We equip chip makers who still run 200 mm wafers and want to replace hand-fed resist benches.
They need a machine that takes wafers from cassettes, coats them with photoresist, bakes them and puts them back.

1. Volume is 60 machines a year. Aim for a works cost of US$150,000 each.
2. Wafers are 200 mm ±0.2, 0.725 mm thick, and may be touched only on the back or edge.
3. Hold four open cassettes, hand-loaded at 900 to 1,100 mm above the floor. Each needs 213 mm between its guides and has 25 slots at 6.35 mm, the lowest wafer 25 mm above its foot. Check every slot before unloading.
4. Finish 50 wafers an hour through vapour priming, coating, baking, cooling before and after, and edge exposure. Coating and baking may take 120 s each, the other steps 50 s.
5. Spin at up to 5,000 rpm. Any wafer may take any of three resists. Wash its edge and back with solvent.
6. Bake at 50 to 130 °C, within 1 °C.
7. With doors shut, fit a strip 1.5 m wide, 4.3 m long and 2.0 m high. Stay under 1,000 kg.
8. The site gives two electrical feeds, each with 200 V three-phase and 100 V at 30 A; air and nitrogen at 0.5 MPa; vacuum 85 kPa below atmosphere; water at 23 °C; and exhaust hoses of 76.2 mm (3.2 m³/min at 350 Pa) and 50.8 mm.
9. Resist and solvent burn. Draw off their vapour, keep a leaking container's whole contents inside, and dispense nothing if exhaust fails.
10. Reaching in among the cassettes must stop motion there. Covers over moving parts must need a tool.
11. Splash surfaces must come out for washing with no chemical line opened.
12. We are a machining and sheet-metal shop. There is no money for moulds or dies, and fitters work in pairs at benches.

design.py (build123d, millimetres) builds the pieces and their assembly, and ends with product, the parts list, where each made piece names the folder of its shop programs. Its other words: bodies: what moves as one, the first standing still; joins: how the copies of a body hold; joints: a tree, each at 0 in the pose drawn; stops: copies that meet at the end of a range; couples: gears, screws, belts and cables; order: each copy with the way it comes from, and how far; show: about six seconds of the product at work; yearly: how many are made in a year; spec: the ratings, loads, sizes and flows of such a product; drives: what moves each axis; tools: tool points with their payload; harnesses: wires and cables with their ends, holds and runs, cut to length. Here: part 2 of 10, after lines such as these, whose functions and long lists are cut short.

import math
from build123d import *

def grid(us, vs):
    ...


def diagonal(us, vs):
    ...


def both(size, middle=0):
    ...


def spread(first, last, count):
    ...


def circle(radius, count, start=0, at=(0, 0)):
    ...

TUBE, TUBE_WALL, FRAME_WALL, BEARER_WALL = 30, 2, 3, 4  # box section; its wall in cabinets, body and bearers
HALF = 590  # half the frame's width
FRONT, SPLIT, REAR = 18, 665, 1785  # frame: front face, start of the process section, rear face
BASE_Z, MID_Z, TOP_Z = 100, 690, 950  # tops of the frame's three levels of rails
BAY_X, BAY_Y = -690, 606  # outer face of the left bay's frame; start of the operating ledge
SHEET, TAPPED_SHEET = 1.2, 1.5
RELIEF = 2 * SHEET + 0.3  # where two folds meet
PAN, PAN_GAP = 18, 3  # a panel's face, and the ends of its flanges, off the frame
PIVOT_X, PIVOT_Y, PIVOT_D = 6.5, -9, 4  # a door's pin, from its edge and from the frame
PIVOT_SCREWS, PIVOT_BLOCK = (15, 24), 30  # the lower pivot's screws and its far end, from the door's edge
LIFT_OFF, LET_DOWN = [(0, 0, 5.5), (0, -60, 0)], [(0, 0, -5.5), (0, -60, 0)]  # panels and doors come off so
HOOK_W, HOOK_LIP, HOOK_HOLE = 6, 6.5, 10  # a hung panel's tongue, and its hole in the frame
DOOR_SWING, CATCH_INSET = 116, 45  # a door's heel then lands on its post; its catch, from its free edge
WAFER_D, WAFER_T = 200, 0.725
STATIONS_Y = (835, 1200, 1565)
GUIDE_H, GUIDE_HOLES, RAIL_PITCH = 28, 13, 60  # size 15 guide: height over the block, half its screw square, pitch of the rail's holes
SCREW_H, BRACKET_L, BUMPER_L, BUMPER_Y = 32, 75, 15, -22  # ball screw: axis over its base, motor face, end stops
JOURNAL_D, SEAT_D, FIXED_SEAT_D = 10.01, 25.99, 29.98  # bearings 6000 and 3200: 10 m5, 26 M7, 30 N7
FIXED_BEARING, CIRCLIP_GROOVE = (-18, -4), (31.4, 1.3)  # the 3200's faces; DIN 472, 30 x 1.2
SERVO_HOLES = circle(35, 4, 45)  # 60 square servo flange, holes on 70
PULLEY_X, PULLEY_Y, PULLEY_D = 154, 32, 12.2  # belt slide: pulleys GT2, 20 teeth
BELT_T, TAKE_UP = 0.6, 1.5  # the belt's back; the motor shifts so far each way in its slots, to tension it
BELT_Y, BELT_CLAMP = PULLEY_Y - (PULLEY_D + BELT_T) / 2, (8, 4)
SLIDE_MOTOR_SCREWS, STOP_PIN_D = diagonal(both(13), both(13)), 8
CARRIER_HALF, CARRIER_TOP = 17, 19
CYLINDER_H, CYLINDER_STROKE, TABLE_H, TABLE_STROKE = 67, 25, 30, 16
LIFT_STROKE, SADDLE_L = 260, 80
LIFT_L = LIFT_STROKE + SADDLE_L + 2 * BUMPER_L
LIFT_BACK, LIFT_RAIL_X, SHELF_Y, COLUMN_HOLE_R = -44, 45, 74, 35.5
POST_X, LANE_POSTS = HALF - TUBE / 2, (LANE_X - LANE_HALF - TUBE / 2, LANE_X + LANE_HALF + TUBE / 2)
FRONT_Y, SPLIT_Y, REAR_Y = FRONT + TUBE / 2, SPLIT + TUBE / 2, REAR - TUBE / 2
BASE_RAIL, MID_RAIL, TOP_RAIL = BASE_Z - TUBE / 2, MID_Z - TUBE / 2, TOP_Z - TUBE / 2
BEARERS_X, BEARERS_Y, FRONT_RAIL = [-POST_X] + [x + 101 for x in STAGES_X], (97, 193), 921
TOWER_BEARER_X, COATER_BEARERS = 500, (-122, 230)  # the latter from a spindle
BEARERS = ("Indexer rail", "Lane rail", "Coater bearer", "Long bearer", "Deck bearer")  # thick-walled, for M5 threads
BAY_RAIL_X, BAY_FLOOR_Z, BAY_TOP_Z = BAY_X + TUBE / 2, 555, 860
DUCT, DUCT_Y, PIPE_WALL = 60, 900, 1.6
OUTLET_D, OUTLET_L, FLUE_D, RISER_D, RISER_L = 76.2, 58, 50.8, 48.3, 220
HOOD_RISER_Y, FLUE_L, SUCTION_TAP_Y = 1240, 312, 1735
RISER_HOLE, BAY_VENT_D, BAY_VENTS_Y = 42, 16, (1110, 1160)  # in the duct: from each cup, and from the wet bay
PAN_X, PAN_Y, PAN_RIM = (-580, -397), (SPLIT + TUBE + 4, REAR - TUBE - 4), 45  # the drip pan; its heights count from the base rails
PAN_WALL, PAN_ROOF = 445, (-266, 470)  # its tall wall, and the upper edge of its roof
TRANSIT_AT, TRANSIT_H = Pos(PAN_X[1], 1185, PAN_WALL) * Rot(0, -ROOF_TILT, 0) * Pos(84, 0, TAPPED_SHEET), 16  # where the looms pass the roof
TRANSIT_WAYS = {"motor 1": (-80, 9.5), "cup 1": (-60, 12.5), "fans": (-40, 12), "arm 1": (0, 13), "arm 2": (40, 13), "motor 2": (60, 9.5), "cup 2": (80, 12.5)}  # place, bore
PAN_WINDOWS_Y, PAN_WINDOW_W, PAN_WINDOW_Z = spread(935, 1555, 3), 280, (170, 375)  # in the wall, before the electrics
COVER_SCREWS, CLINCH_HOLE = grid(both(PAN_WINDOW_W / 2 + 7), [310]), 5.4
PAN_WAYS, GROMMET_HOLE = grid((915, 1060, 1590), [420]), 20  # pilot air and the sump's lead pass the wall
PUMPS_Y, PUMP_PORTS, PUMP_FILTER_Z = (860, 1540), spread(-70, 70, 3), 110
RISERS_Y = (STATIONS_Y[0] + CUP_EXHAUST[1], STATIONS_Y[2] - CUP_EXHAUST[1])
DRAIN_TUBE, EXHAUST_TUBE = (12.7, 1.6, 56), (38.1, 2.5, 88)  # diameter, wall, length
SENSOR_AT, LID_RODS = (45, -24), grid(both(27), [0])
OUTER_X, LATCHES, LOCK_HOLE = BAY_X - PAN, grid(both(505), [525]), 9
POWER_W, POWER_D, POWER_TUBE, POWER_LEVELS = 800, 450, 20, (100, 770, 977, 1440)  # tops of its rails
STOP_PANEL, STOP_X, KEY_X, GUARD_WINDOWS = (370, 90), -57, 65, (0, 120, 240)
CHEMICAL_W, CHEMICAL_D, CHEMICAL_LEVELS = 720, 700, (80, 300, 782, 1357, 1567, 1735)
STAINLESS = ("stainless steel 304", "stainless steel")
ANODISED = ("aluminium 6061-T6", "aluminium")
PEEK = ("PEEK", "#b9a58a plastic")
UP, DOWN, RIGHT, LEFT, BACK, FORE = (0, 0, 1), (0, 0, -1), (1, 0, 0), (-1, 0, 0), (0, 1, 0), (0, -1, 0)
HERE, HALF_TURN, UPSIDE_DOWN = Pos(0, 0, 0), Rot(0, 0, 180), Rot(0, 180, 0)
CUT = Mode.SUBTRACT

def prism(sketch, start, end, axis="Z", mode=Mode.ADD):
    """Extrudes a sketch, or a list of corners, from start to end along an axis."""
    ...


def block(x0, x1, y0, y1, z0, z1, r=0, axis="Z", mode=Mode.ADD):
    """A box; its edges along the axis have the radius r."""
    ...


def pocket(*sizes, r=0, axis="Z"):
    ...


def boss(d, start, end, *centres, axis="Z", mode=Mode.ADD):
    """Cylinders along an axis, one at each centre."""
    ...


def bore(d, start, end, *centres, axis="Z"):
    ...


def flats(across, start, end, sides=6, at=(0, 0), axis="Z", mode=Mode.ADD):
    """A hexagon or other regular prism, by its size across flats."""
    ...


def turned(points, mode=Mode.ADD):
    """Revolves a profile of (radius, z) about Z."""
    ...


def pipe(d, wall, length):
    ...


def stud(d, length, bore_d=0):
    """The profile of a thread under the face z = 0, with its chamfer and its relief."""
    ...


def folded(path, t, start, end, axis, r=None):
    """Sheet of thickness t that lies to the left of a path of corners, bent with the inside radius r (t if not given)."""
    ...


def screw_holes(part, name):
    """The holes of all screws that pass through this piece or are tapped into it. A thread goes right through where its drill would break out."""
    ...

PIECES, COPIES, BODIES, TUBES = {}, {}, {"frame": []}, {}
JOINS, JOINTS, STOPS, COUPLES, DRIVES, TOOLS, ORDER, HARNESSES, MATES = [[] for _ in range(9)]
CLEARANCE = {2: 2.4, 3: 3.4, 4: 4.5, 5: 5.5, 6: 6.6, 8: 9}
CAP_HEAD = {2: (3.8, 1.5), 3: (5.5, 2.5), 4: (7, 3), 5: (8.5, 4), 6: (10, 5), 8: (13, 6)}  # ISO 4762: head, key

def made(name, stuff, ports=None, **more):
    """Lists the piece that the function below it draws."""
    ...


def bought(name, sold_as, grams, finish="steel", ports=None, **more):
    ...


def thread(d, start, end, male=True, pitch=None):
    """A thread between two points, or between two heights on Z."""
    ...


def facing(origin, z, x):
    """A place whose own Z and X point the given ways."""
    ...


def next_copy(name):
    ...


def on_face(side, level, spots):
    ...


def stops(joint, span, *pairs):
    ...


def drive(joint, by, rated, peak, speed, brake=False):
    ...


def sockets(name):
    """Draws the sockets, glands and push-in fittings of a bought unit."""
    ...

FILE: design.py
def weld_frame(unit, size, rows, wall=TUBE_WALL, backward=()):
    """TIG-welds a frame from rows of (name, axis, start, end, centres[, height]); tubes with a centre in backward are turned about. Gives a function that names the tube at a point."""
    tubes = []
    for name, axis, start, end, centres, *high in rows:
        high = high[0] if high else size
        made(name, STAINLESS)
        TUBES[name] = (size, high, end - start, BEARER_WALL if name in BEARERS else wall)
        way, across = {"X": (RIGHT, BACK), "Y": (BACK, LEFT), "Z": (UP, RIGHT)}[axis]
        for u, v in centres:
            low, = on_face(way, start, [(u - size / 2, v - high / 2)])
            top, = on_face(way, end, [(u + size / 2, v + high / 2)])
            middle = Pos((low + top) / 2)
            turn = middle * HALF_TURN * middle.inverse() if (u, v) in backward else HERE
            tubes.append((name, turn * facing(on_face(way, start, [(u, v)])[0], way, across), tuple(low), tuple(top)))
    meet = lambda a, b: (laps := sorted(min(a[3][k], b[3][k]) - max(a[2][k], b[2][k]) for k in range(3)))[0] > -0.01 and laps[1] > 5
    welded = {}
    while tubes:
        tube = min((t for t in tubes if not welded or any(meet(t, w) for w in welded.values())), key=lambda t: t[2][2])
        tubes.remove(tube)
        roofed = any(meet(tube, w) and w[2][2] >= tube[3][2] for w in welded.values())
        way = UP if not roofed else BACK if tube[3][1] - tube[2][1] > 2 * size else DOWN
        welded[unit.put(*tube[:2], way=way, travel=1800, weld=[copy for copy, w in welded.items() if meet(tube, w)])] = tube
    home = unit.place.inverse()

    def tube_at(seen_from, p):
        p = tuple((home * seen_from.place * Pos(*p)).position)
        return next(copy for copy, t in welded.items() if all(t[2][k] - 0.01 <= p[k] <= t[3][k] + 0.01 for k in range(3)))
    return tube_at


def screw_to_frame(unit, tube_at, size, side, level, spots, grip, *stack, **more):
    tubes = [tube_at(unit, tuple(at)) for at in on_face(side, level, spots)]
    for tube in dict.fromkeys(tubes):
        unit.screw(size, side, level, [spot for spot, t in zip(spots, tubes) if t == tube], grip, *stack, tube, **more)


@bought("Clinch nut", "self-clinching blind nut M4, knurled, stainless", 3, "stainless steel")
def make_clinch_nut():
    neck = CLINCH_HOLE / 2 + 0.02
    with BuildPart() as part:
        turned([(0, -10), (4, -10), (4, -TAPPED_SHEET), (neck, -TAPPED_SHEET), (neck, 0), (0, 0)])
        screw_holes(part, "Clinch nut")
    return part.part


def fit_clinch_nuts(unit, sheet, x, spots):
    """Pressed in from behind a sheet whose face at x looks left. Gives each with its spot."""
    for spot in spots:
        unit.hole(sheet, "clear", (x, *spot), RIGHT, CLINCH_HOLE, TAPPED_SHEET)
    return list(zip(unit.put("Clinch nut", *[facing((x, *spot), LEFT, UP) for spot in spots], way=RIGHT, travel=20, press=sheet), spots))


def insert_foot(tube, level, wall=TUBE_WALL):
    """A stem with its pad, in a square plug with two ribs that is driven into a post's lower end at that level."""
    turned([(0, 0), (20, 0), (20, 5), (9, 12), (6, 12), (6, level), (0, level)])
    flats(17, 12, 20)
    block(*both(tube / 2), *both(tube / 2), level - 10, level, r=2)
    rib, core = tube / 2 - wall + 0.02, tube / 2 - wall - 2.5
    block(*both(core), *both(core), level, level + 20)
    for z in (level, level + 14):
        block(*both(rib), *both(rib), z, z + 6, r=1)


def anchor_lug():
    """For an M10 floor anchor, which the works set once the cabinet is level."""
    block(0, 66, -16, 16, 0, 5, r=8)
    bore(11, 0, 5, (50, 0))


@bought("Small insert foot", "bolt-down levelling foot M12, pad 40 with anchor lug, with threaded plug for square tube 20 x 2, stainless", 200, "stainless steel")
def make_small_insert_foot():
    with BuildPart() as part:
        insert_foot(POWER_TUBE, POWER_LEVELS[0] - POWER_TUBE)
        anchor_lug()
    return part.part


@bought("Insert foot", "bolt-down levelling foot M12, pad 40 with anchor lug, with threaded plug for square tube 30 x 2, stainless", 280, "stainless steel")
def make_insert_foot():
    with BuildPart() as part:
        insert_foot(TUBE, CHEMICAL_LEVELS[0] - TUBE)
        anchor_lug()
    return part.part


@bought("Body foot", "levelling foot M12, pad 40, 5 kN, with threaded plug for square tube 30 x 3, stainless", 280, "stainless steel")
def make_body_foot():
    with BuildPart() as part:
        insert_foot(TUBE, BASE_Z - TUBE, FRAME_WALL)
    return part.part


@bought("Levelling foot", "levelling foot M12 x 80, pad 40, stainless", 150, "stainless steel", threads=[thread(12, 20, 95)])
def make_levelling_foot():
    with BuildPart() as part:
        turned([(0, 0), (20, 0), (20, 5), (9, 12), (6, 12), (6, 95), (0, 95)])
        flats(17, 12, 20)
    return part.part


def fit_feet(unit, tube_at, name, level, spots):
    for x, y in spots:
        unit.put(name, Pos(x, y, 0) * (HALF_TURN if x == spots[0][0] else HERE), way=DOWN, press=tube_at(unit, (x, y, level + 1)))


def pan(wide, high, holes=(), deep=PAN - PAN_GAP):
    """A panel before the plane y = 0, with four flanges and relieved corners. holes: (x, z) of the pin holes in its flanges."""
    back = deep - PAN
    folded([(0, back), (0, -PAN), (wide, -PAN), (wide, back)], SHEET, RELIEF, high - RELIEF, "Z")
    folded([(back, high), (-PAN, high), (-PAN, 0), (back, 0)], SHEET, RELIEF, wide - RELIEF, "X")
    for x, z in holes:
        bore(PIVOT_D + 0.2, z - 2, z + 2, (x, PIVOT_Y))


def door_pan(wide, high):
    pan(wide, high, [(PIVOT_X, 0), (PIVOT_X, high)])


def hung_pan(wide, high, inset, wall):
    """Two tongues of its top flange hook behind the frame's wall."""
    pan(wide, high)
    lip = wall + 2 * SHEET + 0.1
    for x in (inset, wide - inset):
        folded([(lip, high - HOOK_LIP), (lip, high), (-PAN_GAP, high)], SHEET, *both(HOOK_W / 2, x), "X")


def pivot_block(x0, x1, high=12):
    block(x0, x1, -16, 0, -high, 0, r=1.5)
    boss(PIVOT_D, 0, 5, (0, PIVOT_Y))


@made("Upper pivot", STAINLESS)
def make_upper_pivot():
    # Welded on, pin downward
    with BuildPart() as part:
        pivot_block(*both(PIVOT_X), 6)
    return part.part


@made("Left lower pivot", STAINLESS)
def make_left_lower_pivot():
    # Screwed on under the door, which stands on it
    with BuildPart() as part:
        pivot_block(-PIVOT_X, PIVOT_BLOCK - PIVOT_X)
        screw_holes(part, "Left lower pivot")
    return part.part


@made("Right lower pivot", STAINLESS)
def make_right_lower_pivot():
    with BuildPart() as part:
        pivot_block(PIVOT_X - PIVOT_BLOCK, PIVOT_X)
        screw_holes(part, "Right lower pivot")
    return part.part


@bought("Magnet catch", "magnetic door catch 45 x 12, 30 N, with stick-on strike", 18, "#e8e4d0 plastic")
def make_magnet_catch():
    with BuildPart() as part:
        prism([(SHEET - PAN, -12), (16, -12, 1), (16, 0), (-1, 0), (-1, -4.5), (SHEET - PAN, -4.5)], *both(14), "X")  # its nose reaches under the door's top flange
        block(-22.5, 22.5, 3, 16, -3, 0, r=2)
        screw_holes(part, "Magnet catch")
    return part.part


def fit_catch(unit, holder_at, x, top):
    """On the underside of a rail whose face is y = 0, behind the top of a door."""
    catch = unit.put("Magnet catch", (x, 0, top - 3), way=FORE)
    unit.screw("button 3x6", DOWN, top - 3, grid(both(18.5, x), [10]), 3, catch, holder_at(unit, (x, 10, top - 2)))
    return catch


def fit_lower_pivot(unit, holder_at, edge, z, hand, way):
    lower = unit.put("Left lower pivot" if hand > 0 else "Right lower pivot", (edge + hand * PIVOT_X, 0, z), way=way)
    screw_to_frame(unit, holder_at, "cap 3x16", FORE, 0, grid([edge + hand * u for u in PIVOT_SCREWS], [z - 6]), 12.5, lower, sunk=3.5)


def fit_door(unit, holder_at, joint, name, size, edge, z, hand, swing=DOOR_SWING):
    """A door on two pivots before the face y = 0. edge: the x of its hinged edge; hand: 1 if hung at the left, -1 at the right."""
    wide, high = size
    x = edge + hand * PIVOT_X
    post = holder_at(unit, (x, 1, z))
    catch = fit_catch(unit, holder_at, edge + hand * (wide - CATCH_INSET), z + high)
    unit.put("Upper pivot", Pos(x, 0, z + high + 0.5) * UPSIDE_DOWN, way=FORE, weld=post)
    leaf = unit.joint(joint, "hinge", (x, PIVOT_Y, z), (0, 0, -hand), (0, swing), holds_by="hand")
    leaf = leaf.aside(joint)
    door = leaf.put(name, Pos(edge, 0, z) if hand > 0 else Pos(edge, 0, z + high) * UPSIDE_DOWN)
    unit.fit(leaf, LET_DOWN)
    fit_lower_pivot(unit, holder_at, edge, z, hand, LET_DOWN)
    stops(joint, (0, swing) if swing == DOOR_SWING else [0], (door, catch), (door, post))
    return leaf, door


def fit_door_pair(unit, holder_at, word, name, size, z, wide, right_swing=DOOR_SWING):
    fit_door(unit, holder_at, f"{word} left door", name, size, 0, z, 1)
    fit_door(unit, holder_at, f"{word} right door", name, size, wide, z, -1, right_swing)


def hang_panel(unit, tube_at, name, size, x, z):
    """A lift-off panel that hangs in two holes of the face y = 0, which centre it. Gives its sub-assembly, for what it carries, and the panel."""
    wide, high, inset = size
    spots = [(u, 0, z + high - SHEET + math.sqrt(HOOK_HOLE ** 2 - HOOK_W ** 2) / 2) for u in (x + inset, x + wide - inset)]
    tubes = [tube_at(unit, spot) for spot in spots]
    for tube, spot in zip(tubes, spots):
        unit.hole(tube, "clear", spot, BACK, HOOK_HOLE, FRAME_WALL + 1)
    bench = unit.aside(next_copy(name).lower())
    panel = bench.put(name, (x, 0, z), linked=sorted(set(tubes)))
    unit.fit(bench, LIFT_OFF)
    return bench, panel


PANEL_THREAD = [thread(22, -12, -2.5, pitch=1)]
DEVICE_TERMINALS = {"terminals": ("screw", (0, 0, -35), DOWN)}


@bought("Panel nut", "ring nut M22 x 1 for a panel device", 3, "black plastic", threads=[thread(22, -7, 0, False, 1)])
def make_panel_nut():
    with BuildPart() as part:
        flats(28, -7, 0, 8)
        bore(22, -7, 0)
    return part.part


def fit_panel_device(unit, name, thick, nut_way=DOWN):
    """In a hole of 22 in the face z = 0."""
    unit.put(name)
    unit.put("Panel nut", (0, 0, -thick), way=nut_way, travel=40)


@bought("Stop button", "emergency stop button, 40 mushroom, 22 hole, 2 NC, 250 V 3 A", 45, "#d0201c plastic", threads=PANEL_THREAD, ports=DEVICE_TERMINALS)
def make_stop_button():
    with BuildPart() as part:
        turned([(0, -35), (11, -35), (11, 0), (15, 0), (15, 6), (9, 6), (9, 10), (20, 10), (20, 13), (12, 16), (0, 16)])
    return part.part


@made("Stop guard", STAINLESS)
def make_stop_guard():
    # A ring on three legs round the stop button
    with BuildPart() as part:
        turned([(27, 0), (31, 0), (31, 19.5), (30.5, 20), (27.5, 20), (27, 19.5)])
        with BuildSketch(*[Plane.YZ.rotated((0, 0, angle)).offset(13) for angle in GUARD_WINDOWS]) as windows:
            with Locations((0, 10)):
                RectangleRounded(44, 12, 4.5)
        for window in windows.sketch.faces():
            extrude(window, 20, mode=CUT)
    return part.part


# ================================================================ Guides, screws, motors and cylinders

GUIDE = "linear ball guide size 15, clean-room grease"
GUIDE_SECTION = [(-7.5, 0), (7.5, 0), (7.5, 7), (5.5, 9), (7.5, 11), (7.5, 15), (-7.5, 15), (-7.5, 11), (-5.5, 9), (-7.5, 7)]
SERVO, BRAKE_SERVO = "AC servo motor 200 W, 0.64 N m, 3000 rpm, 60 square, absolute encoder", "AC servo motor 200 W, 0.64 N m, 3000 rpm, 60 square, absolute encoder, 24 V spring brake"


@bought("Guide block", GUIDE, 180)
def make_guide_block():
    # Runs along Z; Y points away from the rail's seat
    with BuildPart() as part:
        block(-17, 17, 4, GUIDE_H, -28.5, 28.5)
        prism(GUIDE_SECTION, -30, 30, mode=CUT)
        screw_holes(part, "Guide block")
    return part.part


def fit_guide(unit, rail, length, places, body, stack, grip=10):
    """A rail along Z on the face y = 0, with its blocks. It comes drilled at the standard pitch; from both ends, every second hole takes a screw."""
    rail = unit.put(rail, way=BACK)
    blocks = [unit.put("Guide block", (0, 0, z), way=None, on=body) for z in places]
    count = length // RAIL_PITCH
    holes = spread(*both((count - 1) * RAIL_PITCH / 2, length / 2), count)
    for z in holes:
        unit.hole(rail, "clear", (0, 10, z), FORE, CLEARANCE[4], 10)
        unit.hole(rail, "counterbore", (0, 15, z), FORE, CAP_HEAD[4][0] + 1, 5)
    screwed = [z for k, z in enumerate(holes) if min(k, count - 1 - k) % 2 == 0]
    covered = [z for z in screwed if any(abs(z - place) < 36 for place in places)]
    for row in ([z for z in screwed if z not in covered], covered):
        unit.screw(f"cap 4x{grip + 10}", BACK, 10 - grip, grid([0], row), grip, rail, *stack, sunk=5)
    unit.steps[-1]["aside"] = {copy: unit.way((0, 0, length - places[0] - places[-1])) for copy in blocks}  # run to the other end
    return blocks


def servo_ports(length):
    return {"power": ("gland", (0, 30, 35 - length), BACK), "encoder": ("gland", (0, 28, 11 - length), BACK)}


def servo_case(length):
    block(-30, 30, -30, 30, -8, 0, r=3)
    prism([(-30, -13), (-13, -30), (13, -30), (30, -13), (30, 13), (13, 30), (-13, 30), (-30, 13)], 22 - length, -8)
    boss(56, -length, 22 - length)
    boss(50, 0, 3)
    bore(14, -20, 3)


@bought("Servo motor", SERVO, 900, "#1c1d20 paint", ports=servo_ports(95))
def make_servo_motor():
    with BuildPart() as part:
        servo_case(95)
        screw_holes(part, "Servo motor")
        sockets("Servo motor")
    return part.part


@bought("Servo shaft", SERVO, 60)
def make_servo_shaft():
    with BuildPart() as part:
        boss(14, -20, 29)
    return part.part


@bought("Brake servo motor", BRAKE_SERVO, 1400, "#1c1d20 paint", ports=servo_ports(130))
def make_brake_servo_motor():
    with BuildPart() as part:
        servo_case(130)
        screw_holes(part, "Brake servo motor")
        sockets("Brake servo motor")
    return part.part


@bought("Brake servo shaft", BRAKE_SERVO, 60)
def make_brake_servo_shaft():
    with BuildPart() as part:
        boss(14, -20, 29)
    return part.part


@bought("Coupling", "disc coupling 28 x 26, clamp hubs 8 and 14", 40, "aluminium")
def make_coupling():
    with BuildPart() as part:
        turned([(7, -60), (14, -60), (14, -49), (12, -49), (12, -45), (14, -45), (14, -34), (4, -34), (4, -45), (7, -45)])
    return part.part


@bought("Bearing outer ring", "BEARING 6000", None)
def make_bearing_outer_ring():
    with BuildPart() as part:
        turned([(7.55, 0), (13, 0), (13, 8), (7.55, 8)])
    return part.part


@bought("Bearing inner ring", "BEARING 6000", None)
def make_bearing_inner_ring():
    with BuildPart() as part:
        turned([(5, 0), (7.55, 0), (7.55, 8), (5, 8)])
    return part.part


THRUST_BEARING = "double-row angular contact ball bearing 3200 2RS, 10 x 30 x 14"


@bought("Thrust outer ring", THRUST_BEARING, 38)
def make_thrust_outer_ring():
    with BuildPart() as part:
        boss(30, *FIXED_BEARING)
        bore(17, *FIXED_BEARING)
    return part.part


@bought("Thrust inner ring", THRUST_BEARING, 13)
def make_thrust_inner_ring():
    with BuildPart() as part:
        boss(17, *FIXED_BEARING)
        bore(10, *FIXED_BEARING)
    return part.part


@bought("Circlip", "internal circlip DIN 472 30 x 1.2", 2, "blackened steel", flexible=True)
def make_circlip():
    with BuildPart() as part:
        boss(CIRCLIP_GROOVE[0], -1.2, 0)
        bore(26.6, -1.2, 0, (0, 0.6))
        boss(5, -1.2, 0, *grid(both(4), [12]))
        pocket(-1.6, 1.6, 8, 17, -1.2, 0)
        bore(2, -1.2, 0, *grid(both(4), [12]))
    return part.part


@bought("Lock nut", "bearing lock nut M10 x 0.75, with collar", 11, threads=[thread(10, -29, FIXED_BEARING[0], False, 0.75)])
def make_lock_nut():
    with BuildPart() as part:
        flats(16, -29, -24)
        boss(14, -24, FIXED_BEARING[0])
        bore(10, -29, FIXED_BEARING[0])
    return part.part


SCREW_END = [thread(10, -31, FIXED_BEARING[0] + 1, True, 0.75)]


def ball_screw(length, d=15):
    """Ball screw with its journals; z = 0 is the face of the fixed bearing's wall."""
    seat, shoulder = FIXED_BEARING[0] + 1, FIXED_BEARING[1]
    turned([(0, -44), (3.5, -44), (4, -43.5), (4, -31), (5, -31), (5, seat), (JOURNAL_D / 2, seat), (JOURNAL_D / 2, shoulder), (d / 2 - 0.1, shoulder), (d / 2 - 0.1, length),
            (JOURNAL_D / 2, length), (JOURNAL_D / 2, length + 9), (4.5, length + 10), (0, length + 10)])


NUTS = {15: (34, 21.5), 20: (36, 23.5)}  # screw: its nut's diameter, and the radius of the flange's holes


def ball_nut(d=15):
    outside, holes = NUTS[d]
    boss(outside, -38, 0)
    block(*both(holes + 4.5), *both(outside / 2), 0, 8, r=10)
    bore(d - 0.2, -38, 8)


def bearing_seat():
    """The fixed bearing lies between a shoulder and a circlip, in a wall from z = -22 to 0."""
    bore(24, -22, 0)
    bore(FIXED_SEAT_D, *FIXED_BEARING)
    bore(30.2, -22, FIXED_BEARING[0])
    bore(CIRCLIP_GROOVE[0], FIXED_BEARING[0] - CIRCLIP_GROOVE[1], FIXED_BEARING[0])


@bought("Fast ball nut", "ball screw 15, lead 20", 200)
def make_fast_ball_nut():
    with BuildPart() as part:
        ball_nut()
        screw_holes(part, "Fast ball nut")
    return part.part


@bought("Lift ball nut", "ball screw 15, lead 10", 200)
def make_lift_ball_nut():
    with BuildPart() as part:
        ball_nut()
        screw_holes(part, "Lift ball nut")
    return part.part


@made("Drive bracket", ANODISED)
def make_drive_bracket():
    # Holds a screw's fixed bearing in line with its motor
    with BuildPart() as part:
        block(-30, 30, -SCREW_H, 30, -BRACKET_L, 0)
        pocket(-31, 31, -22, 40, 10 - BRACKET_L, -22, r=4, axis="X")
        bearing_seat()
        bore(50, -BRACKET_L, 4 - BRACKET_L)
        bore(34, -BRACKET_L, 10 - BRACKET_L)
        screw_holes(part, "Drive bracket")
    return part.part


@made("End bearing block", ANODISED)
def make_end_bearing_block():
    # A screw's floating bearing
    with BuildPart() as part:
        prism([(-30, -SCREW_H), (30, -SCREW_H), (30, -22), (19, -22, 2.5), (19, 20, 4), (-19, 20, 4), (-19, -22, 2.5), (-30, -22)], 0, 14)
        bore(SEAT_D, 0, 14)
        screw_holes(part, "End bearing block")
    return part.part


@bought("Bumper", "urethane bumper 8 x 15, M4 stud", 3, "black rubber", threads=[thread(4, -6, 0)])
def make_bumper():
    with BuildPart() as part:
        turned([(0, -6), (2, -6), (2, 0), (4, 0), (4, BUMPER_L), (0, BUMPER_L)])
    return part.part


def fit_bearing(unit, z, rotor, seat, way):
    unit.put("Bearing outer ring", (0, 0, z), way=way, travel=12, press=seat)
    return unit.put("Bearing inner ring", (0, 0, z), way=None, on=rotor)


def fit_bumper(unit, holder, side, level, spot):
    unit.tap(holder, 4, 8, side, level, [spot])
    return unit.put("Bumper", Location(Plane(on_face(side, level, [spot])[0], z_dir=side)), way=side, travel=10)


def fit_screw(unit, joint, names, lead, nut_z, holder, wall, d=15):
    """A ball screw along Z, with its nut and the nut's holder (name, place), goes into the fixed bearing of a wall."""
    rotor = unit.joint(joint + " screw", "hinge", (0, 0, 0), UP)
    unit.put("Thrust outer ring", way=DOWN, travel=80, press=wall)
    ring = rotor.put("Thrust inner ring", way=None)
    unit.put("Circlip", (0, 0, FIXED_BEARING[0]), way=DOWN, travel=80, snap=wall)
    bench = unit.aside(joint + " screw and nut")
    screw = bench.put(names[0], on=rotor.body, press=ring)
    nut = bench.put(names[1], (0, 0, nut_z), way=None, on=joint)
    holder = bench.put(*holder, way=DOWN, travel=nut_z + 60, on=joint)
    bench.at(body=joint).screw("cap 4x16", UP, nut_z, grid(both(NUTS[d][1]), [0]), 8, nut, holder)
    COUPLES.append({"follows": rotor.body, "drive": joint, "ratio": -360 / lead, "between": [screw, nut], "unit": True})
    unit.fit(bench, [(0, 0, 46), (0, 100, 0)])
    rotor.put("Lock nut", way=DOWN, travel=24)
    return rotor, screw, holder


def fit_screw_drive(unit, joint, names, lead, length, nut_z, holder, base, span, motor, motor_turn=0):
    """Ball screw, bearings, end stops and directly coupled servo on a base whose face is y = -SCREW_H."""
    bracket = unit.put("Drive bracket", way=BACK)
    unit.screw("cap 5x20", BACK, -SCREW_H, diagonal(both(22), [-55, -32]), 10, bracket, base)
    first = fit_bumper(unit, bracket, UP, 0, (0, BUMPER_Y))
    rotor, screw, holder = fit_screw(unit, joint, names, lead, nut_z, holder, bracket)
    end = unit.aside(joint + " end bearing")
    seat = end.put("End bearing block", (0, 0, length))
    last = fit_bumper(end, seat, DOWN, length, (0, BUMPER_Y))
    JOINS.append([fit_bearing(end, length, rotor.body, seat, DOWN), screw, "press"])
    unit.fit(end)
    unit.screw("cap 4x20", BACK, -SCREW_H, grid(both(25), [length + 7]), 10, seat, base, travel=80)
    coupling = rotor.put("Coupling", way=DOWN, clamp=screw)
    case = unit.put(motor + " motor", Pos(0, 0, -BRACKET_L) * Rot(0, 0, motor_turn), way=DOWN)
    shaft = rotor.put(motor + " shaft", (0, 0, -BRACKET_L), way=None, clamp=coupling)
    unit.screw("cap 4x16", DOWN, -BRACKET_L, SERVO_HOLES, 8, case, bracket)
    stops(joint, span, (holder, first), (holder, last))
    return holder, (case, shaft)

# ---- The lift that both robots share: Z is its screw's axis, Y points from its plate to its shelf


@made("Lift plate", ANODISED)
def make_lift_plate():
    # Carries rails, screw and motor
    with BuildPart() as part:
        block(-60, 60, LIFT_BACK, -SCREW_H, -BRACKET_L - 20, LIFT_L + 14)
        pocket(-22, 22, LIFT_BACK, -SCREW_H, 50, LIFT_L - 50, r=12, axis="Y")
        screw_holes(part, "Lift plate")
    return part.part


@bought("Lift rail", GUIDE, 550)
def make_lift_rail():
    with BuildPart() as part:
        prism(GUIDE_SECTION, 0, LIFT_L)
        screw_holes(part, "Lift rail")
    return part.part


@bought("Lift ball screw", "ball screw 15, lead 10", 520, threads=SCREW_END)
def make_lift_ball_screw():
    with BuildPart() as part:
        ball_screw(LIFT_L)
    return part.part


@made("Lift saddle", ANODISED)
def make_lift_saddle():
    # Spans the two blocks and holds the nut
    with BuildPart() as part:
        seat = GUIDE_H - SCREW_H
        prism([(-64, 22), (-64, seat), (-26, seat), (-26, -26), (26, -26), (26, seat), (64, seat), (64, 22)], 0, SADDLE_L)
        bore(34.2, SADDLE_L - 40, SADDLE_L)
        bore(20, 0, SADDLE_L)
        screw_holes(part, "Lift saddle")
    return part.part


@made("Lift shelf", ANODISED)
def make_lift_shelf():
    # An angle on the saddle, for the column or the reach slide
    with BuildPart() as part:
        prism([(22, 40), (22, -40), (116, -40), (116, -28), (32, -28, 1.5), (32, 40)], -55, 55, "X")
        bore(40, -40, -28, (0, SHELF_Y))
        screw_holes(part, "Lift shelf")
    return part.part


def fit_lift(unit, joint, shelf_turn, motor_turn=0):
    """Gives the unit on the moving body, the plate and the shelf."""
    middle = BUMPER_L + SADDLE_L / 2
    moving = unit.joint(joint, "slide", (0, 0, middle), UP, (0, LIFT_STROKE))
    plate = unit.put("Lift plate")
    blocks = [fit_guide(unit.at(Pos(x, -SCREW_H, 0)), "Lift rail", LIFT_L, [middle], joint, [plate])[0] for x in both(LIFT_RAIL_X)]
    saddle, motor = fit_screw_drive(unit, joint, ("Lift ball screw", "Lift ball nut"), 10, LIFT_L, BUMPER_L + SADDLE_L, ("Lift saddle", (0, 0, BUMPER_L)), plate, (0, LIFT_STROKE), "Brake servo", motor_turn)
    for x, guide in zip(both(LIFT_RAIL_X), blocks):
        moving.screw("cap 4x20", BACK, GUIDE_H - SCREW_H, diagonal(both(GUIDE_HOLES, x), both(GUIDE_HOLES, middle)), 15, saddle, guide, sunk=11)
    shelf = moving.put("Lift shelf", Pos(0, 0, middle) * shelf_turn, way=BACK)
    moving.screw("cap 5x20", BACK, 22, grid(both(LIFT_RAIL_X), both(21, middle)), 10, shelf, saddle)
    drive(joint, motor, 360, 1000, 400, brake=True)  # 0.64 N m on a lead of 10
    return moving, plate, shelf

# ---- The belt slide of the indexer's hand and of both forks: it runs along X on the face z = 0

MINI_GUIDE, STEPPER, IDLER = "miniature linear ball guide size 12", "stepper motor 35 square x 36, 0.16 N m, 1 A", "idler pulley GT2, 20 teeth, on ball bearings, M4 stud"
MINI_SECTION = [(-6, 0), (6, 0), (6, 4), (5, 5), (6, 6), (6, 8), (-6, 8), (-6, 6), (-5, 5), (-6, 4)]


def small_pulley():
    turned([(2.5, 3.5), (8, 3.5), (8, 4.5), (PULLEY_D / 2, 4.5), (PULLEY_D / 2, 11.5), (8, 11.5), (8, 12.5), (2.5, 12.5)])


@bought("Slide rail", MINI_GUIDE, 200)
def make_slide_rail():
    with BuildPart() as part:
        prism(MINI_SECTION, -160, 160, "X")
        screw_holes(part, "Slide rail")
    return part.part


@bought("Slide block", MINI_GUIDE, 35)
def make_slide_block():
    with BuildPart() as part:
        block(*both(CARRIER_HALF), -13.5, 13.5, 3, 13)
        prism(MINI_SECTION, -20, 20, "X", CUT)
        screw_holes(part, "Slide block")
    return part.part


@bought("Slide motor", STEPPER, 170, "#1c1d20 paint", ports={"coils": ("lead", (0, 10, -36), DOWN)})
def make_slide_motor():
    with BuildPart() as part:
        block(-17.5, 17.5, -17.5, 17.5, -36, 0, r=4)
        boss(22, 0, 2)
        bore(5, -15, 2)
        screw_holes(part, "Slide motor")
    return part.part


@bought("Slide motor shaft", STEPPER, 5)
def make_slide_motor_shaft():
    with BuildPart() as part:
        boss(5, -15, 20.5)
    return part.part


@bought("Slide pulley", "timing pulley GT2, 20 teeth, clamp bore 5", 4, "aluminium")
def make_slide_pulley():
    with BuildPart() as part:
        small_pulley()
    return part.part


@bought("Slide belt", "timing belt GT2 x 6 x 656, urethane with aramid cords", 5, "#b8862c plastic", material="rubber PU")
def make_slide_belt():
    with BuildPart() as part:
        with BuildSketch(Plane.XY.offset(5)):
            SlotCenterToCenter(2 * PULLEY_X, PULLEY_D + 2 * BELT_T)
            SlotCenterToCenter(2 * PULLEY_X, PULLEY_D, mode=CUT)
        extrude(amount=6)
    return part.part


@bought("Belt clamp", "toothed clip for a timing belt GT2 x 6, four teeth, stainless", 2, "stainless steel")
def make_belt_clamp():
    with BuildPart() as part:
        block(*both(BELT_CLAMP[0] / 2), *both(BELT_CLAMP[1] / 2), 3, 12)
        pocket(*both(BELT_CLAMP[0] / 2), *both(BELT_T / 2), 3, 11)
    return part.part


@bought("Idler stud", IDLER, 3, threads=[thread(4, -6, 0)])
def make_idler_stud():
    with BuildPart() as part:
        turned([(0, -6), (2, -6), (2, 0), (4, 0), (4, 3.5), (2.5, 3.5), (2.5, 12.5), (0, 12.5)])
    return part.part


@bought("Idler pulley", IDLER, 5, "aluminium")
def make_idler_pulley():
    with BuildPart() as part:
        small_pulley()
    return part.part


@made("Slide carrier", ANODISED)
def make_slide_carrier():
    # Sits on the block; its lug straddles the belt's clip, which a set screw squeezes
    with BuildPart() as part:
        block(*both(CARRIER_HALF), -14, 32, 13, CARRIER_TOP)
        block(*both(BELT_CLAMP[0] / 2), 20, 32, 3, 13)
        pocket(*both(BELT_CLAMP[0] / 2), *both(BELT_CLAMP[1] / 2, BELT_Y), 3, 12)
        screw_holes(part, "Slide carrier")
    return part.part


@bought("Home sensor", "inductive sensor M5 x 0.5 for all metals, range 1, 24 V, with lock nut", 6, "stainless steel", {"lead": ("lead", (0, 0, -22), DOWN)}, threads=[thread(5, -8, 2, pitch=0.5)])
def make_home_sensor():
    # Sees the carrier's lug within 2 of home. The slide takes its zero from it, and no other axis, cup or lid moves without it
    with BuildPart() as part:
        boss(5, -22, 2.4)
        flats(8, -10.5, -8)
    return part.part


def motor_slots(x, y, hand=1):
    """For a belt slide's motor, in a plate of 8."""
    with BuildSketch() as slots:
        with Locations((x, y)):
            SlotCenterToCenter(2 * TAKE_UP, 22.2)
            with Locations(*[(u, hand * v) for u, v in SLIDE_MOTOR_SCREWS]):
                SlotCenterToCenter(2 * TAKE_UP, CLEARANCE[3])
    prism(slots.sketch, -8, 0, mode=CUT)

def fit_belt_slide(unit, joint, plate, home, stroke, hand=1, **more):
    """The carrier stands at x = home and runs toward the other end. Gives the unit on the carrier, and the carrier."""
    way = -1 if home > 0 else 1
    moving = unit.joint(joint, "slide", (home, 0, 8), (way, 0, 0), (0, stroke), **more)
    rail, guide = unit.put("Slide rail"), moving.put("Slide block", (home, 0, 0), way=None)
    unit.screw("cap 3x10", UP, 0, grid((-112.5, 12.5, 112.5), [0]), 4.5, rail, plate, sunk=3.5)
    pulley, idler, out, back = (way * PULLEY_X, PULLEY_Y), (-way * PULLEY_X, PULLEY_Y), (way, 0, 0), (-way, 0, 0)
    rotor = unit.joint(joint + " pulley", "hinge", (*pulley, 0), UP)
    motor = unit.put("Slide motor", (*pulley, -8), way=DOWN), rotor.put("Slide motor shaft", (*pulley, -8), way=None)
    unit.screw("button 3x12", UP, -8, [(pulley[0] + way * u, pulley[1] + hand * v) for u, v in SLIDE_MOTOR_SCREWS], 8, plate, motor[0])
    wheels = [rotor.put("Slide pulley", (*pulley, 0), clamp=motor[1])]
    idle = unit.joint(joint + " idler", "hinge", (*idler, 0), UP)
    unit.tap(plate, 4, 8, UP, 0, [idler])
    unit.put("Idler stud", (*idler, 0))
    wheels.append(idle.put("Idler pulley", (*idler, 0), way=None))
    belt = unit.put("Slide belt", (0, PULLEY_Y, 0), way="wound")
    unit.hole(plate, "tap", (home - 2 * way, 24, 0), DOWN, 5, 8, pitch=0.5)
    unit.put("Home sensor", (home - 2 * way, 24, 0), way=DOWN, travel=15)
    moving.put("Belt clamp", (home, BELT_Y, 0))
    carrier = moving.put("Slide carrier", (home, 0, 0))
    moving.screw("button 3x6", UP, 13, diagonal(both(7.5, home), both(10)), 2.5, carrier, guide, sunk=3.5)
    level = BELT_Y + BELT_CLAMP[1] / 2 + 8
    moving.tap(carrier, 4, 16, BACK, level, [(home, 8)], listed=False)  # through both cheeks
    moving.screw("set 4x8", BACK, level, [(home, 8)], 0, carrier)
    clear = CARRIER_HALF + STOP_PIN_D / 2
    ends = [(home - way * clear, 16.5), (home + way * (stroke + clear), 16.5)]
    unit.tap(plate, 6, 8, UP, 0, ends)
    pins = unit.put("Stop pin", *[(x, y, 0) for x, y in ends])
    stops(joint, (0, stroke), *[(carrier, pin) for pin in pins])
    COUPLES.append({"follows": rotor.body, "drive": joint, "ratio": way * 360 / 40, "between": [wheels[0], carrier], "belt": belt})
    COUPLES.append({"follows": idle.body, "drive": rotor.body, "between": wheels[::-1], "belt": belt})
    drive(joint, motor, 20, 25, 400)  # 0.16 N m on a pulley of 40 a turn
    return moving, carrier


@made("Stop pin", PEEK, threads=[thread(6, -7.5, 0)])
def make_stop_pin():
    # Ends a belt slide's travel, and takes its blow at full speed
    r = STOP_PIN_D / 2
    with BuildPart() as part:
        turned([*stud(6, 7.5), (r, 0), (r, 17.5), (r - 0.5, 18), (0, 18)])
    return part.part


# ---- Air cylinders, at 0.41 MPa

GUIDED_CYLINDER, AIR_TABLE = "guided air cylinder, bore 12, stroke 25, with reed switches", "air slide table cylinder, twin bore 8, stroke 16, with stroke adjuster and reed switches"
LID_CYLINDER = "guided air cylinder, bore 20, stroke 25, two rods 12 in four ball bushings, 8 N m, with reed switches"
TABLE_PORTS = {"air": ("hose pair", (-10, -38, 10), FORE), "reeds": ("lead", (10, -38, 10), FORE),
               "rear air": ("hose pair", (-10, 38, 10), BACK), "rear reeds": ("lead", (10, 38, 10), BACK)}  # the side that is not used stays plugged


@bought("Guided cylinder", GUIDED_CYLINDER, 220, "aluminium", ports={"air": ("hose pair", (-29, 0, 24), LEFT), "reeds": ("lead", (-29, 0, 46), LEFT)})
def make_guided_cylinder():
    with BuildPart() as part:
        block(-29, 29, -13, 13, 0, 54, r=2)
        bore(12, 14, 20 + CYLINDER_STROKE)
        bore(6, 40, 54)
        bore(8, 2, 54, *grid(both(20.5), [0]))
        screw_holes(part, "Guided cylinder")
        sockets("Guided cylinder")
    return part.part


@bought("Guided cylinder rod", GUIDED_CYLINDER, 80)
def make_guided_cylinder_rod():
    with BuildPart() as part:
        block(-28, 28, -11, 11, 59, CYLINDER_H, r=2)
        boss(8, 4, 59, *grid(both(20.5), [0]))
        boss(6, 20, 59)
        boss(12, 14, 20)
        screw_holes(part, "Guided cylinder rod")
    return part.part


@bought("Lid cylinder", LID_CYLINDER, 480, "aluminium", ports={"air": ("hose pair", (-41.5, 0, 24), LEFT), "reeds": ("lead", (-41.5, 0, 46), LEFT)})
def make_lid_cylinder():
    with BuildPart() as part:
        block(-41.5, 41.5, -18, 18, 0, 54, r=3)
        bore(20, 14, 20 + CYLINDER_STROKE)
        bore(10, 40, 54)
        bore(12, 0, 54, *LID_RODS)
        screw_holes(part, "Lid cylinder")
        sockets("Lid cylinder")
    return part.part


@bought("Lid cylinder rod", LID_CYLINDER, 260)
def make_lid_cylinder_rod():
    # Its guide rods fill their bushings' whole length when it is raised
    with BuildPart() as part:
        block(-40, 40, -15, 15, 57, CYLINDER_H, r=3)
        boss(12, -CYLINDER_STROKE, 57, *LID_RODS)
        boss(10, 20, 57)
        boss(20, 14, 20)
        screw_holes(part, "Lid cylinder rod")
    return part.part


@bought("Air table cylinder", AIR_TABLE, 150, "aluminium", ports=TABLE_PORTS)
def make_air_table_cylinder():
    with BuildPart() as part:
        block(-27, 27, -38, 38, 0, 20, r=2)
        flats(7, -29.5, -27, at=(10, 10), axis="X")  # the stroke adjuster and its lock nut
        boss(4, -32, -27, (10, 10), axis="X")
        pocket(-23, 23, -14, 14, 6, 14)
        pocket(-23, 23, -8, 8, 14, 20)
        screw_holes(part, "Air table cylinder")
        sockets("Air table cylinder")
    return part.part


@bought("Air table", AIR_TABLE, 70)
def make_air_table():
    with BuildPart() as part:
        block(-10, 27, -25, 25, 20.5, TABLE_H, r=2)
        block(TABLE_STROKE - 23, 23, -8, 8, 14, 20.5)
        block(TABLE_STROKE - 23, 23, -14, 14, 6, 14)
        screw_holes(part, "Air table")
    return part.part


def fit_cylinder(unit, joint, speed, name="Guided cylinder", short=0):
    """A guided cylinder that stands on z = 0 and pushes up; what it carries may land so far short of its end. Gives its case and its rod."""
    span, force = (0, CYLINDER_STROKE - short), {"Guided cylinder": 45, "Lid cylinder": 127}[name]
    moving = unit.joint(joint, "slide", (0, 0, 30), UP, span)
    pair = unit.put(name), moving.put(name + " rod", (0, 0, short), way=None)
    stops(joint, span[1:] if short else span, pair)
    drive(joint, pair, force, force + 1, speed)
    return pair


def fit_air_table(unit, joint, base, holes_x=0):
    """An air table that lies on z = 0 and pushes toward -X. Gives its table."""
    moving = unit.joint(joint, "slide", (0, 0, 10), LEFT, (0, TABLE_STROKE))
    pair = unit.put("Air table cylinder"), moving.put("Air table", way=None)
    unit.screw("cap 4x30", UP, 0, grid([holes_x], both(32)), 20, pair[0], base)
    stops(joint, (0, TABLE_STROKE), pair)
    drive(joint, pair, 40, 41, 50)
    return pair[1]


@bought("Wafer", "silicon wafer 200 x 0.725, notched", 53, "#59607a paint", material="crystal silicon", prop=True)
def make_wafer():
    with BuildPart() as part:
        boss(WAFER_D, 0, WAFER_T)
        prism([(WAFER_D / 2 - 1, 0), (WAFER_D / 2 + 1, -2), (WAFER_D / 2 + 1, 2)], 0, WAFER_T, mode=CUT)
    return part.part


# ================================================================ Frame of the body

def fit_frame(unit):
    """The welded frame: indexer bay in front; behind it coater bay, robot lane and tower bay side by side; a narrow bay on the left."""
    foot, inner, left, right = BASE_Z - TUBE, HALF - TUBE, *LANE_POSTS
    along, across = ("Y", SPLIT + TUBE, REAR - TUBE), ("X", -inner, inner)
    tube_at = weld_frame(unit, TUBE, [
        ("Front post", "Z", foot, TOP_Z, grid(both(POST_X), [FRONT_Y])),
        ("Post", "Z", foot, TOP_Z, grid(both(POST_X), [SPLIT_Y, REAR_Y])),
        ("Lane post", "Z", BASE_Z, TOP_Z, grid(LANE_POSTS, [SPLIT_Y])),
        ("Rear lane post", "Z", BASE_Z, TOP_Z - TUBE, grid(LANE_POSTS, [REAR_Y])),
        ("Cross rail", *across, grid([FRONT_Y, BEARERS_Y[1], SPLIT_Y, REAR_Y], [BASE_RAIL]) + grid([*BEARERS_Y, REAR_Y], [TOP_RAIL])),
        ("Long bearer", *across, [(FRONT_Y, FRONT_RAIL)]),
        ("Indexer rail", "Y", FRONT + TUBE, SPLIT, grid(both(POST_X), [BASE_RAIL, TOP_RAIL])),
        ("Long rail", *along, grid([-POST_X, left, right, POST_X], [BASE_RAIL]) + grid(both(POST_X), [MID_RAIL])),
        ("Lane rail", *along, grid(LANE_POSTS, [MID_RAIL]) + [(right, TOP_RAIL - TUBE)]),
        ("Long top rail", *along, grid([-POST_X, left, POST_X], [TOP_RAIL])),
        ("Long bearer", "Y", SPLIT, REAR, [(TOWER_BEARER_X, TOP_RAIL - TUBE)]),
        ("Coater bearer", "X", -inner, left - TUBE / 2, grid([STATIONS_Y[0] + y for y in COATER_BEARERS] + [STATIONS_Y[2] - y for y in COATER_BEARERS], [MID_RAIL])),
        ("Coater bearer", "X", -inner, left - TUBE / 2, [(SPLIT_Y, TOP_RAIL)]),
        ("Tower front rail", "X", right + TUBE / 2, inner, grid([SPLIT_Y], [MID_RAIL, TOP_RAIL])),
        ("Deck bearer", "Y", BEARERS_Y[0] - TUBE / 2, 310, grid(BEARERS_X, [TOP_Z + 10]), 20),
        ("Bay front post", "Z", foot, BAY_TOP_Z, [(BAY_RAIL_X, FRONT_Y)]),
        ("Bay post", "Z", foot, BAY_TOP_Z, grid([BAY_RAIL_X], [BAY_Y + TUBE / 2, REAR_Y])),
        ("Bay stub", "X", BAY_X + TUBE, -HALF, grid([FRONT_Y, REAR_Y], [BASE_RAIL, BAY_TOP_Z - TUBE / 2]) + grid([SPLIT_Y], [BASE_RAIL, BAY_TOP_Z - TUBE / 2])),
        ("Bay stub", "X", BAY_X, -HALF - TUBE, [(BAY_Y - TUBE / 2, BAY_TOP_Z - TUBE / 2)]),  # bears the rear end of the bay's shelf
        ("Bay sill", "Y", FRONT + TUBE, BAY_Y, grid([BAY_RAIL_X], [BASE_RAIL, BAY_FLOOR_Z - TUBE / 2])),
        ("Bay base rail", "Y", BAY_Y + TUBE, REAR - TUBE, [(BAY_RAIL_X, BASE_RAIL)]),
        ("Bay top rail", "Y", BAY_Y + TUBE, REAR - TUBE, [(BAY_RAIL_X, BAY_TOP_Z - TUBE)], 2 * TUBE)], FRAME_WALL)
    for hand, turn in ((-1, HERE), (1, UPSIDE_DOWN)):
        at = (hand * inner, FRONT, LATCHES[0][1])
        unit.put("Lock keeper", Pos(*at) * turn, way=FORE, weld=tube_at(unit, at))
    fit_feet(unit, tube_at, "Body foot", foot, grid(both(POST_X), [FRONT_Y, SPLIT_Y, REAR_Y]))
    return tube_at


# ================================================================ Services under the coaters: exhaust, drip pan, resist pumps and sump


def duct_section():
    with BuildPart() as part:
        block(*both(DUCT / 2), 0, REAR - TUBE - DUCT_Y, -DUCT, 0, r=TUBE_WALL, axis="Y")
        pocket(*both(DUCT / 2 - TUBE_WALL), 0, REAR - TUBE - DUCT_Y, TUBE_WALL - DUCT, -TUBE_WALL)
    return part.part


@made("Exhaust duct", STAINLESS)
def make_exhaust_duct():
    # Box section of 60, welded under the coaters' bearers; at 150 Pa it draws 0.65 m3/min from each cup, 1.2 from their hood and 0.25 from the bay
    with BuildPart() as part:
        add(duct_section())
        bore(RISER_HOLE, -TUBE_WALL, 0, *grid([0], [y - DUCT_Y for y in RISERS_Y]))
        bore(FLUE_D - 2 * PIPE_WALL, -TUBE_WALL, 0, (0, HOOD_RISER_Y - DUCT_Y))
        screw_holes(part, "Exhaust duct")
        bore(BAY_VENT_D, -TUBE_WALL, 0, *grid([0], [y - DUCT_Y for y in BAY_VENTS_Y]))
    return part.part


@made("Duct cap", STAINLESS)
def make_duct_cap():
    with BuildPart() as part:
        block(*both(DUCT / 2), -2, 0, -DUCT, 0, r=TUBE_WALL, axis="Y")
    return part.part


@made("Duct end", STAINLESS)
def make_duct_end():
    with BuildPart() as part:
        block(*both(OUTLET_D / 2 + 4), *both(OUTLET_D / 2 + 4), 0, 2, r=12)
        pocket(*both(DUCT / 2 - TUBE_WALL), *both(DUCT / 2 - TUBE_WALL), 0, 2, r=10)
    return part.part


@made("Duct outlet", STAINLESS)
def make_duct_outlet():
    # A stub for the damper, tube 76.2
    with BuildPart() as part:
        pipe(OUTLET_D, PIPE_WALL, OUTLET_L)
    return part.part


@made("Exhaust riser", STAINLESS)
def make_exhaust_riser():
    # Pipe 48.3; the cup's spigot dips into it, 3.5 clear all round
    with BuildPart() as part:
        pipe(RISER_D, PIPE_WALL, RISER_L)
    return part.part


def damper_fittings(d, inside, blade_z, gauge_z):
    """On an upright duct: the open blade with its locking knob toward -X, and a suction gauge toward +Y."""
    boss(inside - 2, -0.5, 0.5, (0, blade_z), axis="Y")
    boss(5, -d / 2 - 6, d / 2, (0, blade_z), axis="X")
    boss(24, -d / 2 - 18, -d / 2 - 6, (0, blade_z), axis="X")
    boss(10, inside / 2, d / 2 + 6, (0, gauge_z), axis="Y")
    boss(44, d / 2 + 6, d / 2 + 24, (0, gauge_z), axis="Y")


@bought("Duct damper", "exhaust elbow for tube 76.2, stainless, with clamp socket, lockable butterfly damper and gauge 500 Pa", 900, "stainless steel")
def make_duct_damper():
    # The works' hose comes down on it, and draws 2.8 m3/min at 350 Pa
    inside = OUTLET_D - 2 * PIPE_WALL
    with BuildPart() as part:
        boss(OUTLET_D, 0, 150)
        block(-43, 43, -43, 43, -43, 43, r=6)
        boss(OUTLET_D + 4, -66, -43, axis="Y")
        pocket(-41, 41, -41, 41, -41, 41, r=4)
        bore(inside, 0, 150)
        bore(inside, -66, 0, axis="Y")
        bore(OUTLET_D, -66, -46, axis="Y")
        damper_fittings(OUTLET_D, inside, 85, 70)
    return part.part


@bought("Exhaust switch", "low-suction pressure switch 20 to 300 Pa, sealed contact 24 V, stud M5 with gasket", 45, "#303236 plastic", {"lead": ("lead", (0, 0, 26), UP)}, threads=[thread(5, -4, 0)])
def make_exhaust_switch():
    # No resist or solvent flows unless it feels the exhaust
    with BuildPart() as part:
        turned([(1, -4), (2.5, -4), (2.5, 0), (6, 0), (6, 6), (18, 6), (18, 26, 3), (0, 26), (0, 8), (1, 8)])
    return part.part


@made("Riser collar", STAINLESS)
def make_riser_collar():
    # Floats on the riser's mouth, and closes the gap round the spigot wherever that stands
    with BuildPart() as part:
        boss(RISER_D + 8, 0, 3)
        bore(EXHAUST_TUBE[0] + 0.5, 0, 3)
    return part.part


@made("Drip pan", STAINLESS)
def make_drip_pan():
    # Holds 6 L, with no hole under its rim. Its tall wall and its roof part the wet bay from the electrics, which are reached by three windows
    outer, inner = PAN_X
    with BuildPart() as part:
        folded([(outer, PAN_RIM), (outer, 0), (inner, 0), (inner, PAN_WALL), PAN_ROOF], TAPPED_SHEET, *PAN_Y, "Y")
        with BuildSketch(TRANSIT_AT):
            RectangleRounded(22, 182, 5)
        extrude(amount=-3, mode=CUT)
        bore(GROMMET_HOLE, inner - 3, inner, *PAN_WAYS, axis="X")
        for y in PAN_WINDOWS_Y:
            pocket(inner - 3, inner, *both(PAN_WINDOW_W / 2, y), *PAN_WINDOW_Z, r=6, axis="X")
        screw_holes(part, "Drip pan")
    return part.part


@made("Splash cover", STAINLESS)
def make_splash_cover():
    # Laps a window on the wet side. The outer two slide behind the pumps to the middle, so that all come out with no tube opened
    with BuildPart() as part:
        block(-SHEET, 0, *both(PAN_WINDOW_W / 2 + 14), PAN_WINDOW_Z[0] - 10, PAN_WINDOW_Z[1] + 10, r=4, axis="X")
        screw_holes(part, "Splash cover")
    return part.part


@made("Drip edge", STAINLESS)
def make_drip_edge():
    # Seal-welded over the covers; it throws what runs off the roof clear of their upper edges
    top, half = PAN_WINDOW_Z[1], PAN_WINDOW_W / 2 + 25
    with BuildPart() as part:
        folded([(-10, top + 12), (0, top + 21), (0, top + 30)], SHEET, PAN_WINDOWS_Y[0] - half, PAN_WINDOWS_Y[-1] + half, "Y")
    return part.part


@bought("Loom transit", "split cable transit 220 x 40, IP66, FKM with a slit hole for each cable and tube, on a steel core", 260, "black rubber", material="rubber FKM")
def make_loom_transit():
    # Its two screws draw it tight on the roof and round the looms
    with BuildPart() as part:
        block(-20, 20, -110, 110, 0, TRANSIT_H, r=8)
        for y, d in TRANSIT_WAYS.values():
            bore(d, 0, TRANSIT_H, (0, y))
        screw_holes(part, "Loom transit")
    return part.part


@made("Drip pan end", STAINLESS)
def make_drip_pan_end():
    # Seal-welded on; it stands on both base rails, its toe behind the outer one
    (outer, inner), rail, (edge, top) = PAN_X, TUBE - HALF + 1, PAN_ROOF
    with BuildPart() as part:
        prism([(outer - 3, 0), (rail, 0), (rail, -4), (rail + 20, -4), (rail + 20, 0), (edge, 0), (edge, top + 4, 3), (inner - 5, PAN_WALL + 4, 3), (inner - 5, PAN_RIM, 10), (outer - 3, PAN_RIM, 3)], -1, 1, "Y")
    return part.part


PUMP_SOCKETS = {"pilots": ("hose trio", (30, 98, 150), UP)}
for k, y in enumerate(PUMP_PORTS, 1):
    PUMP_SOCKETS |= {f"inlet {k}": ("hose", (-48, y, 175), LEFT), f"outlet {k}": ("hose", (0, y, 292), UP)}


@bought("Resist pump", "three-channel PTFE bellows dispense pump, 8 mL a shot, air-driven, with filter heads and suck-back valves, flare fittings for tube 6 x 4", 5400, "#e4e6e6 paint", material="PTFE", ports=PUMP_SOCKETS,
        threads=[thread(20, (-45, y, PUMP_FILTER_Z), (-33, y, PUMP_FILTER_Z), False, 1.5) for y in PUMP_PORTS])
def make_resist_pump():
    # Inlets and filters toward the panel, outlets on top; each filter lies between its bellows and its suck-back valve
    with BuildPart() as part:
        block(-62, 40, -112, 112, 0, 4, r=4)
        block(-45, 45, -105, 105, 4, 150, r=3)
        boss(62, 150, 235, *grid([0], PUMP_PORTS))
        boss(34, 235, 275, *grid([0], PUMP_PORTS))
        boss(14, 275, 292, *grid([0], PUMP_PORTS))
        boss(14, -48, -25, *grid(PUMP_PORTS, [175]), axis="X")
        bore(4, PUMP_FILTER_Z - 4, 292, *grid([0], PUMP_PORTS))
        bore(4, PUMP_FILTER_Z + 4, 179, *grid([-15], PUMP_PORTS))
        bore(3.5, -48, -15, *grid(PUMP_PORTS, (175, PUMP_FILTER_Z + 6.5)), axis="X")
        bore(3.5, -48, 0, *grid(PUMP_PORTS, [PUMP_FILTER_Z]), axis="X")
        bore(20, -45, -33, *grid(PUMP_PORTS, [PUMP_FILTER_Z]), axis="X")
        screw_holes(part, "Resist pump")
        sockets("Resist pump")
    return part.part


@bought("Resist filter", "point-of-use resist filter capsule 0.05 micron, HDPE, coaxial port M20 x 1.5 with its seals", 60, "#dfe8ec plastic", material="HDPE", threads=[thread(20, -11, 0, pitch=1.5)])
def make_resist_filter():
    with BuildPart() as part:
        turned([(0, -11), (10, -11), (10, 0), (26, 0), (26, 40, 6), (0, 40)])
        bore(46, 3, 36)
        bore(3.5, -11, 3, (0, 0), *circle(6.5, 4))
    return part.part


@bought("Leak probe", "liquid leak point sensor, two electrodes, 24 V, self-adhesive", 8, "white plastic", {"lead": ("lead", (14, 0, 6), RIGHT)}, material="PVC")
def make_leak_probe():
    with BuildPart() as part:
        block(-14, 14, -11, 11, 0, 12, r=3)
        pocket(-14, 4, -4, 4, 0, 2)
    return part.part


SUMP_PORTS = {"level": ("lead", (0, 0, 172), UP)}
for k, y in enumerate(both(60), 1):
    SUMP_PORTS |= {f"stub {k}": ("hose", (0, y, 175), UP), f"bath {k}": ("hose 6", (42, y, 150), UP)}


@bought("Drain sump", "waste tank 3.8 L of conductive HDPE, two stubs 12.7 and two fittings for tube 6, with level switch", 650, "black plastic", material="HDPE", ports=SUMP_PORTS)
def make_drain_sump():
    # It is earthed by the pan that it stands in
    with BuildPart() as part:
        block(-75, 75, -95, 95, 0, 150, r=20)
        pocket(-72, 72, -92, 92, 3, 147, r=17)
        boss(56, 150, 172)
        boss(12.7, 150, 175, *grid([0], both(60)))
        bore(9.5, 147, 175, *grid([0], both(60)))
        sockets("Drain sump")
        bore(4, 147, 150, *grid([42], both(60)))
    return part.part
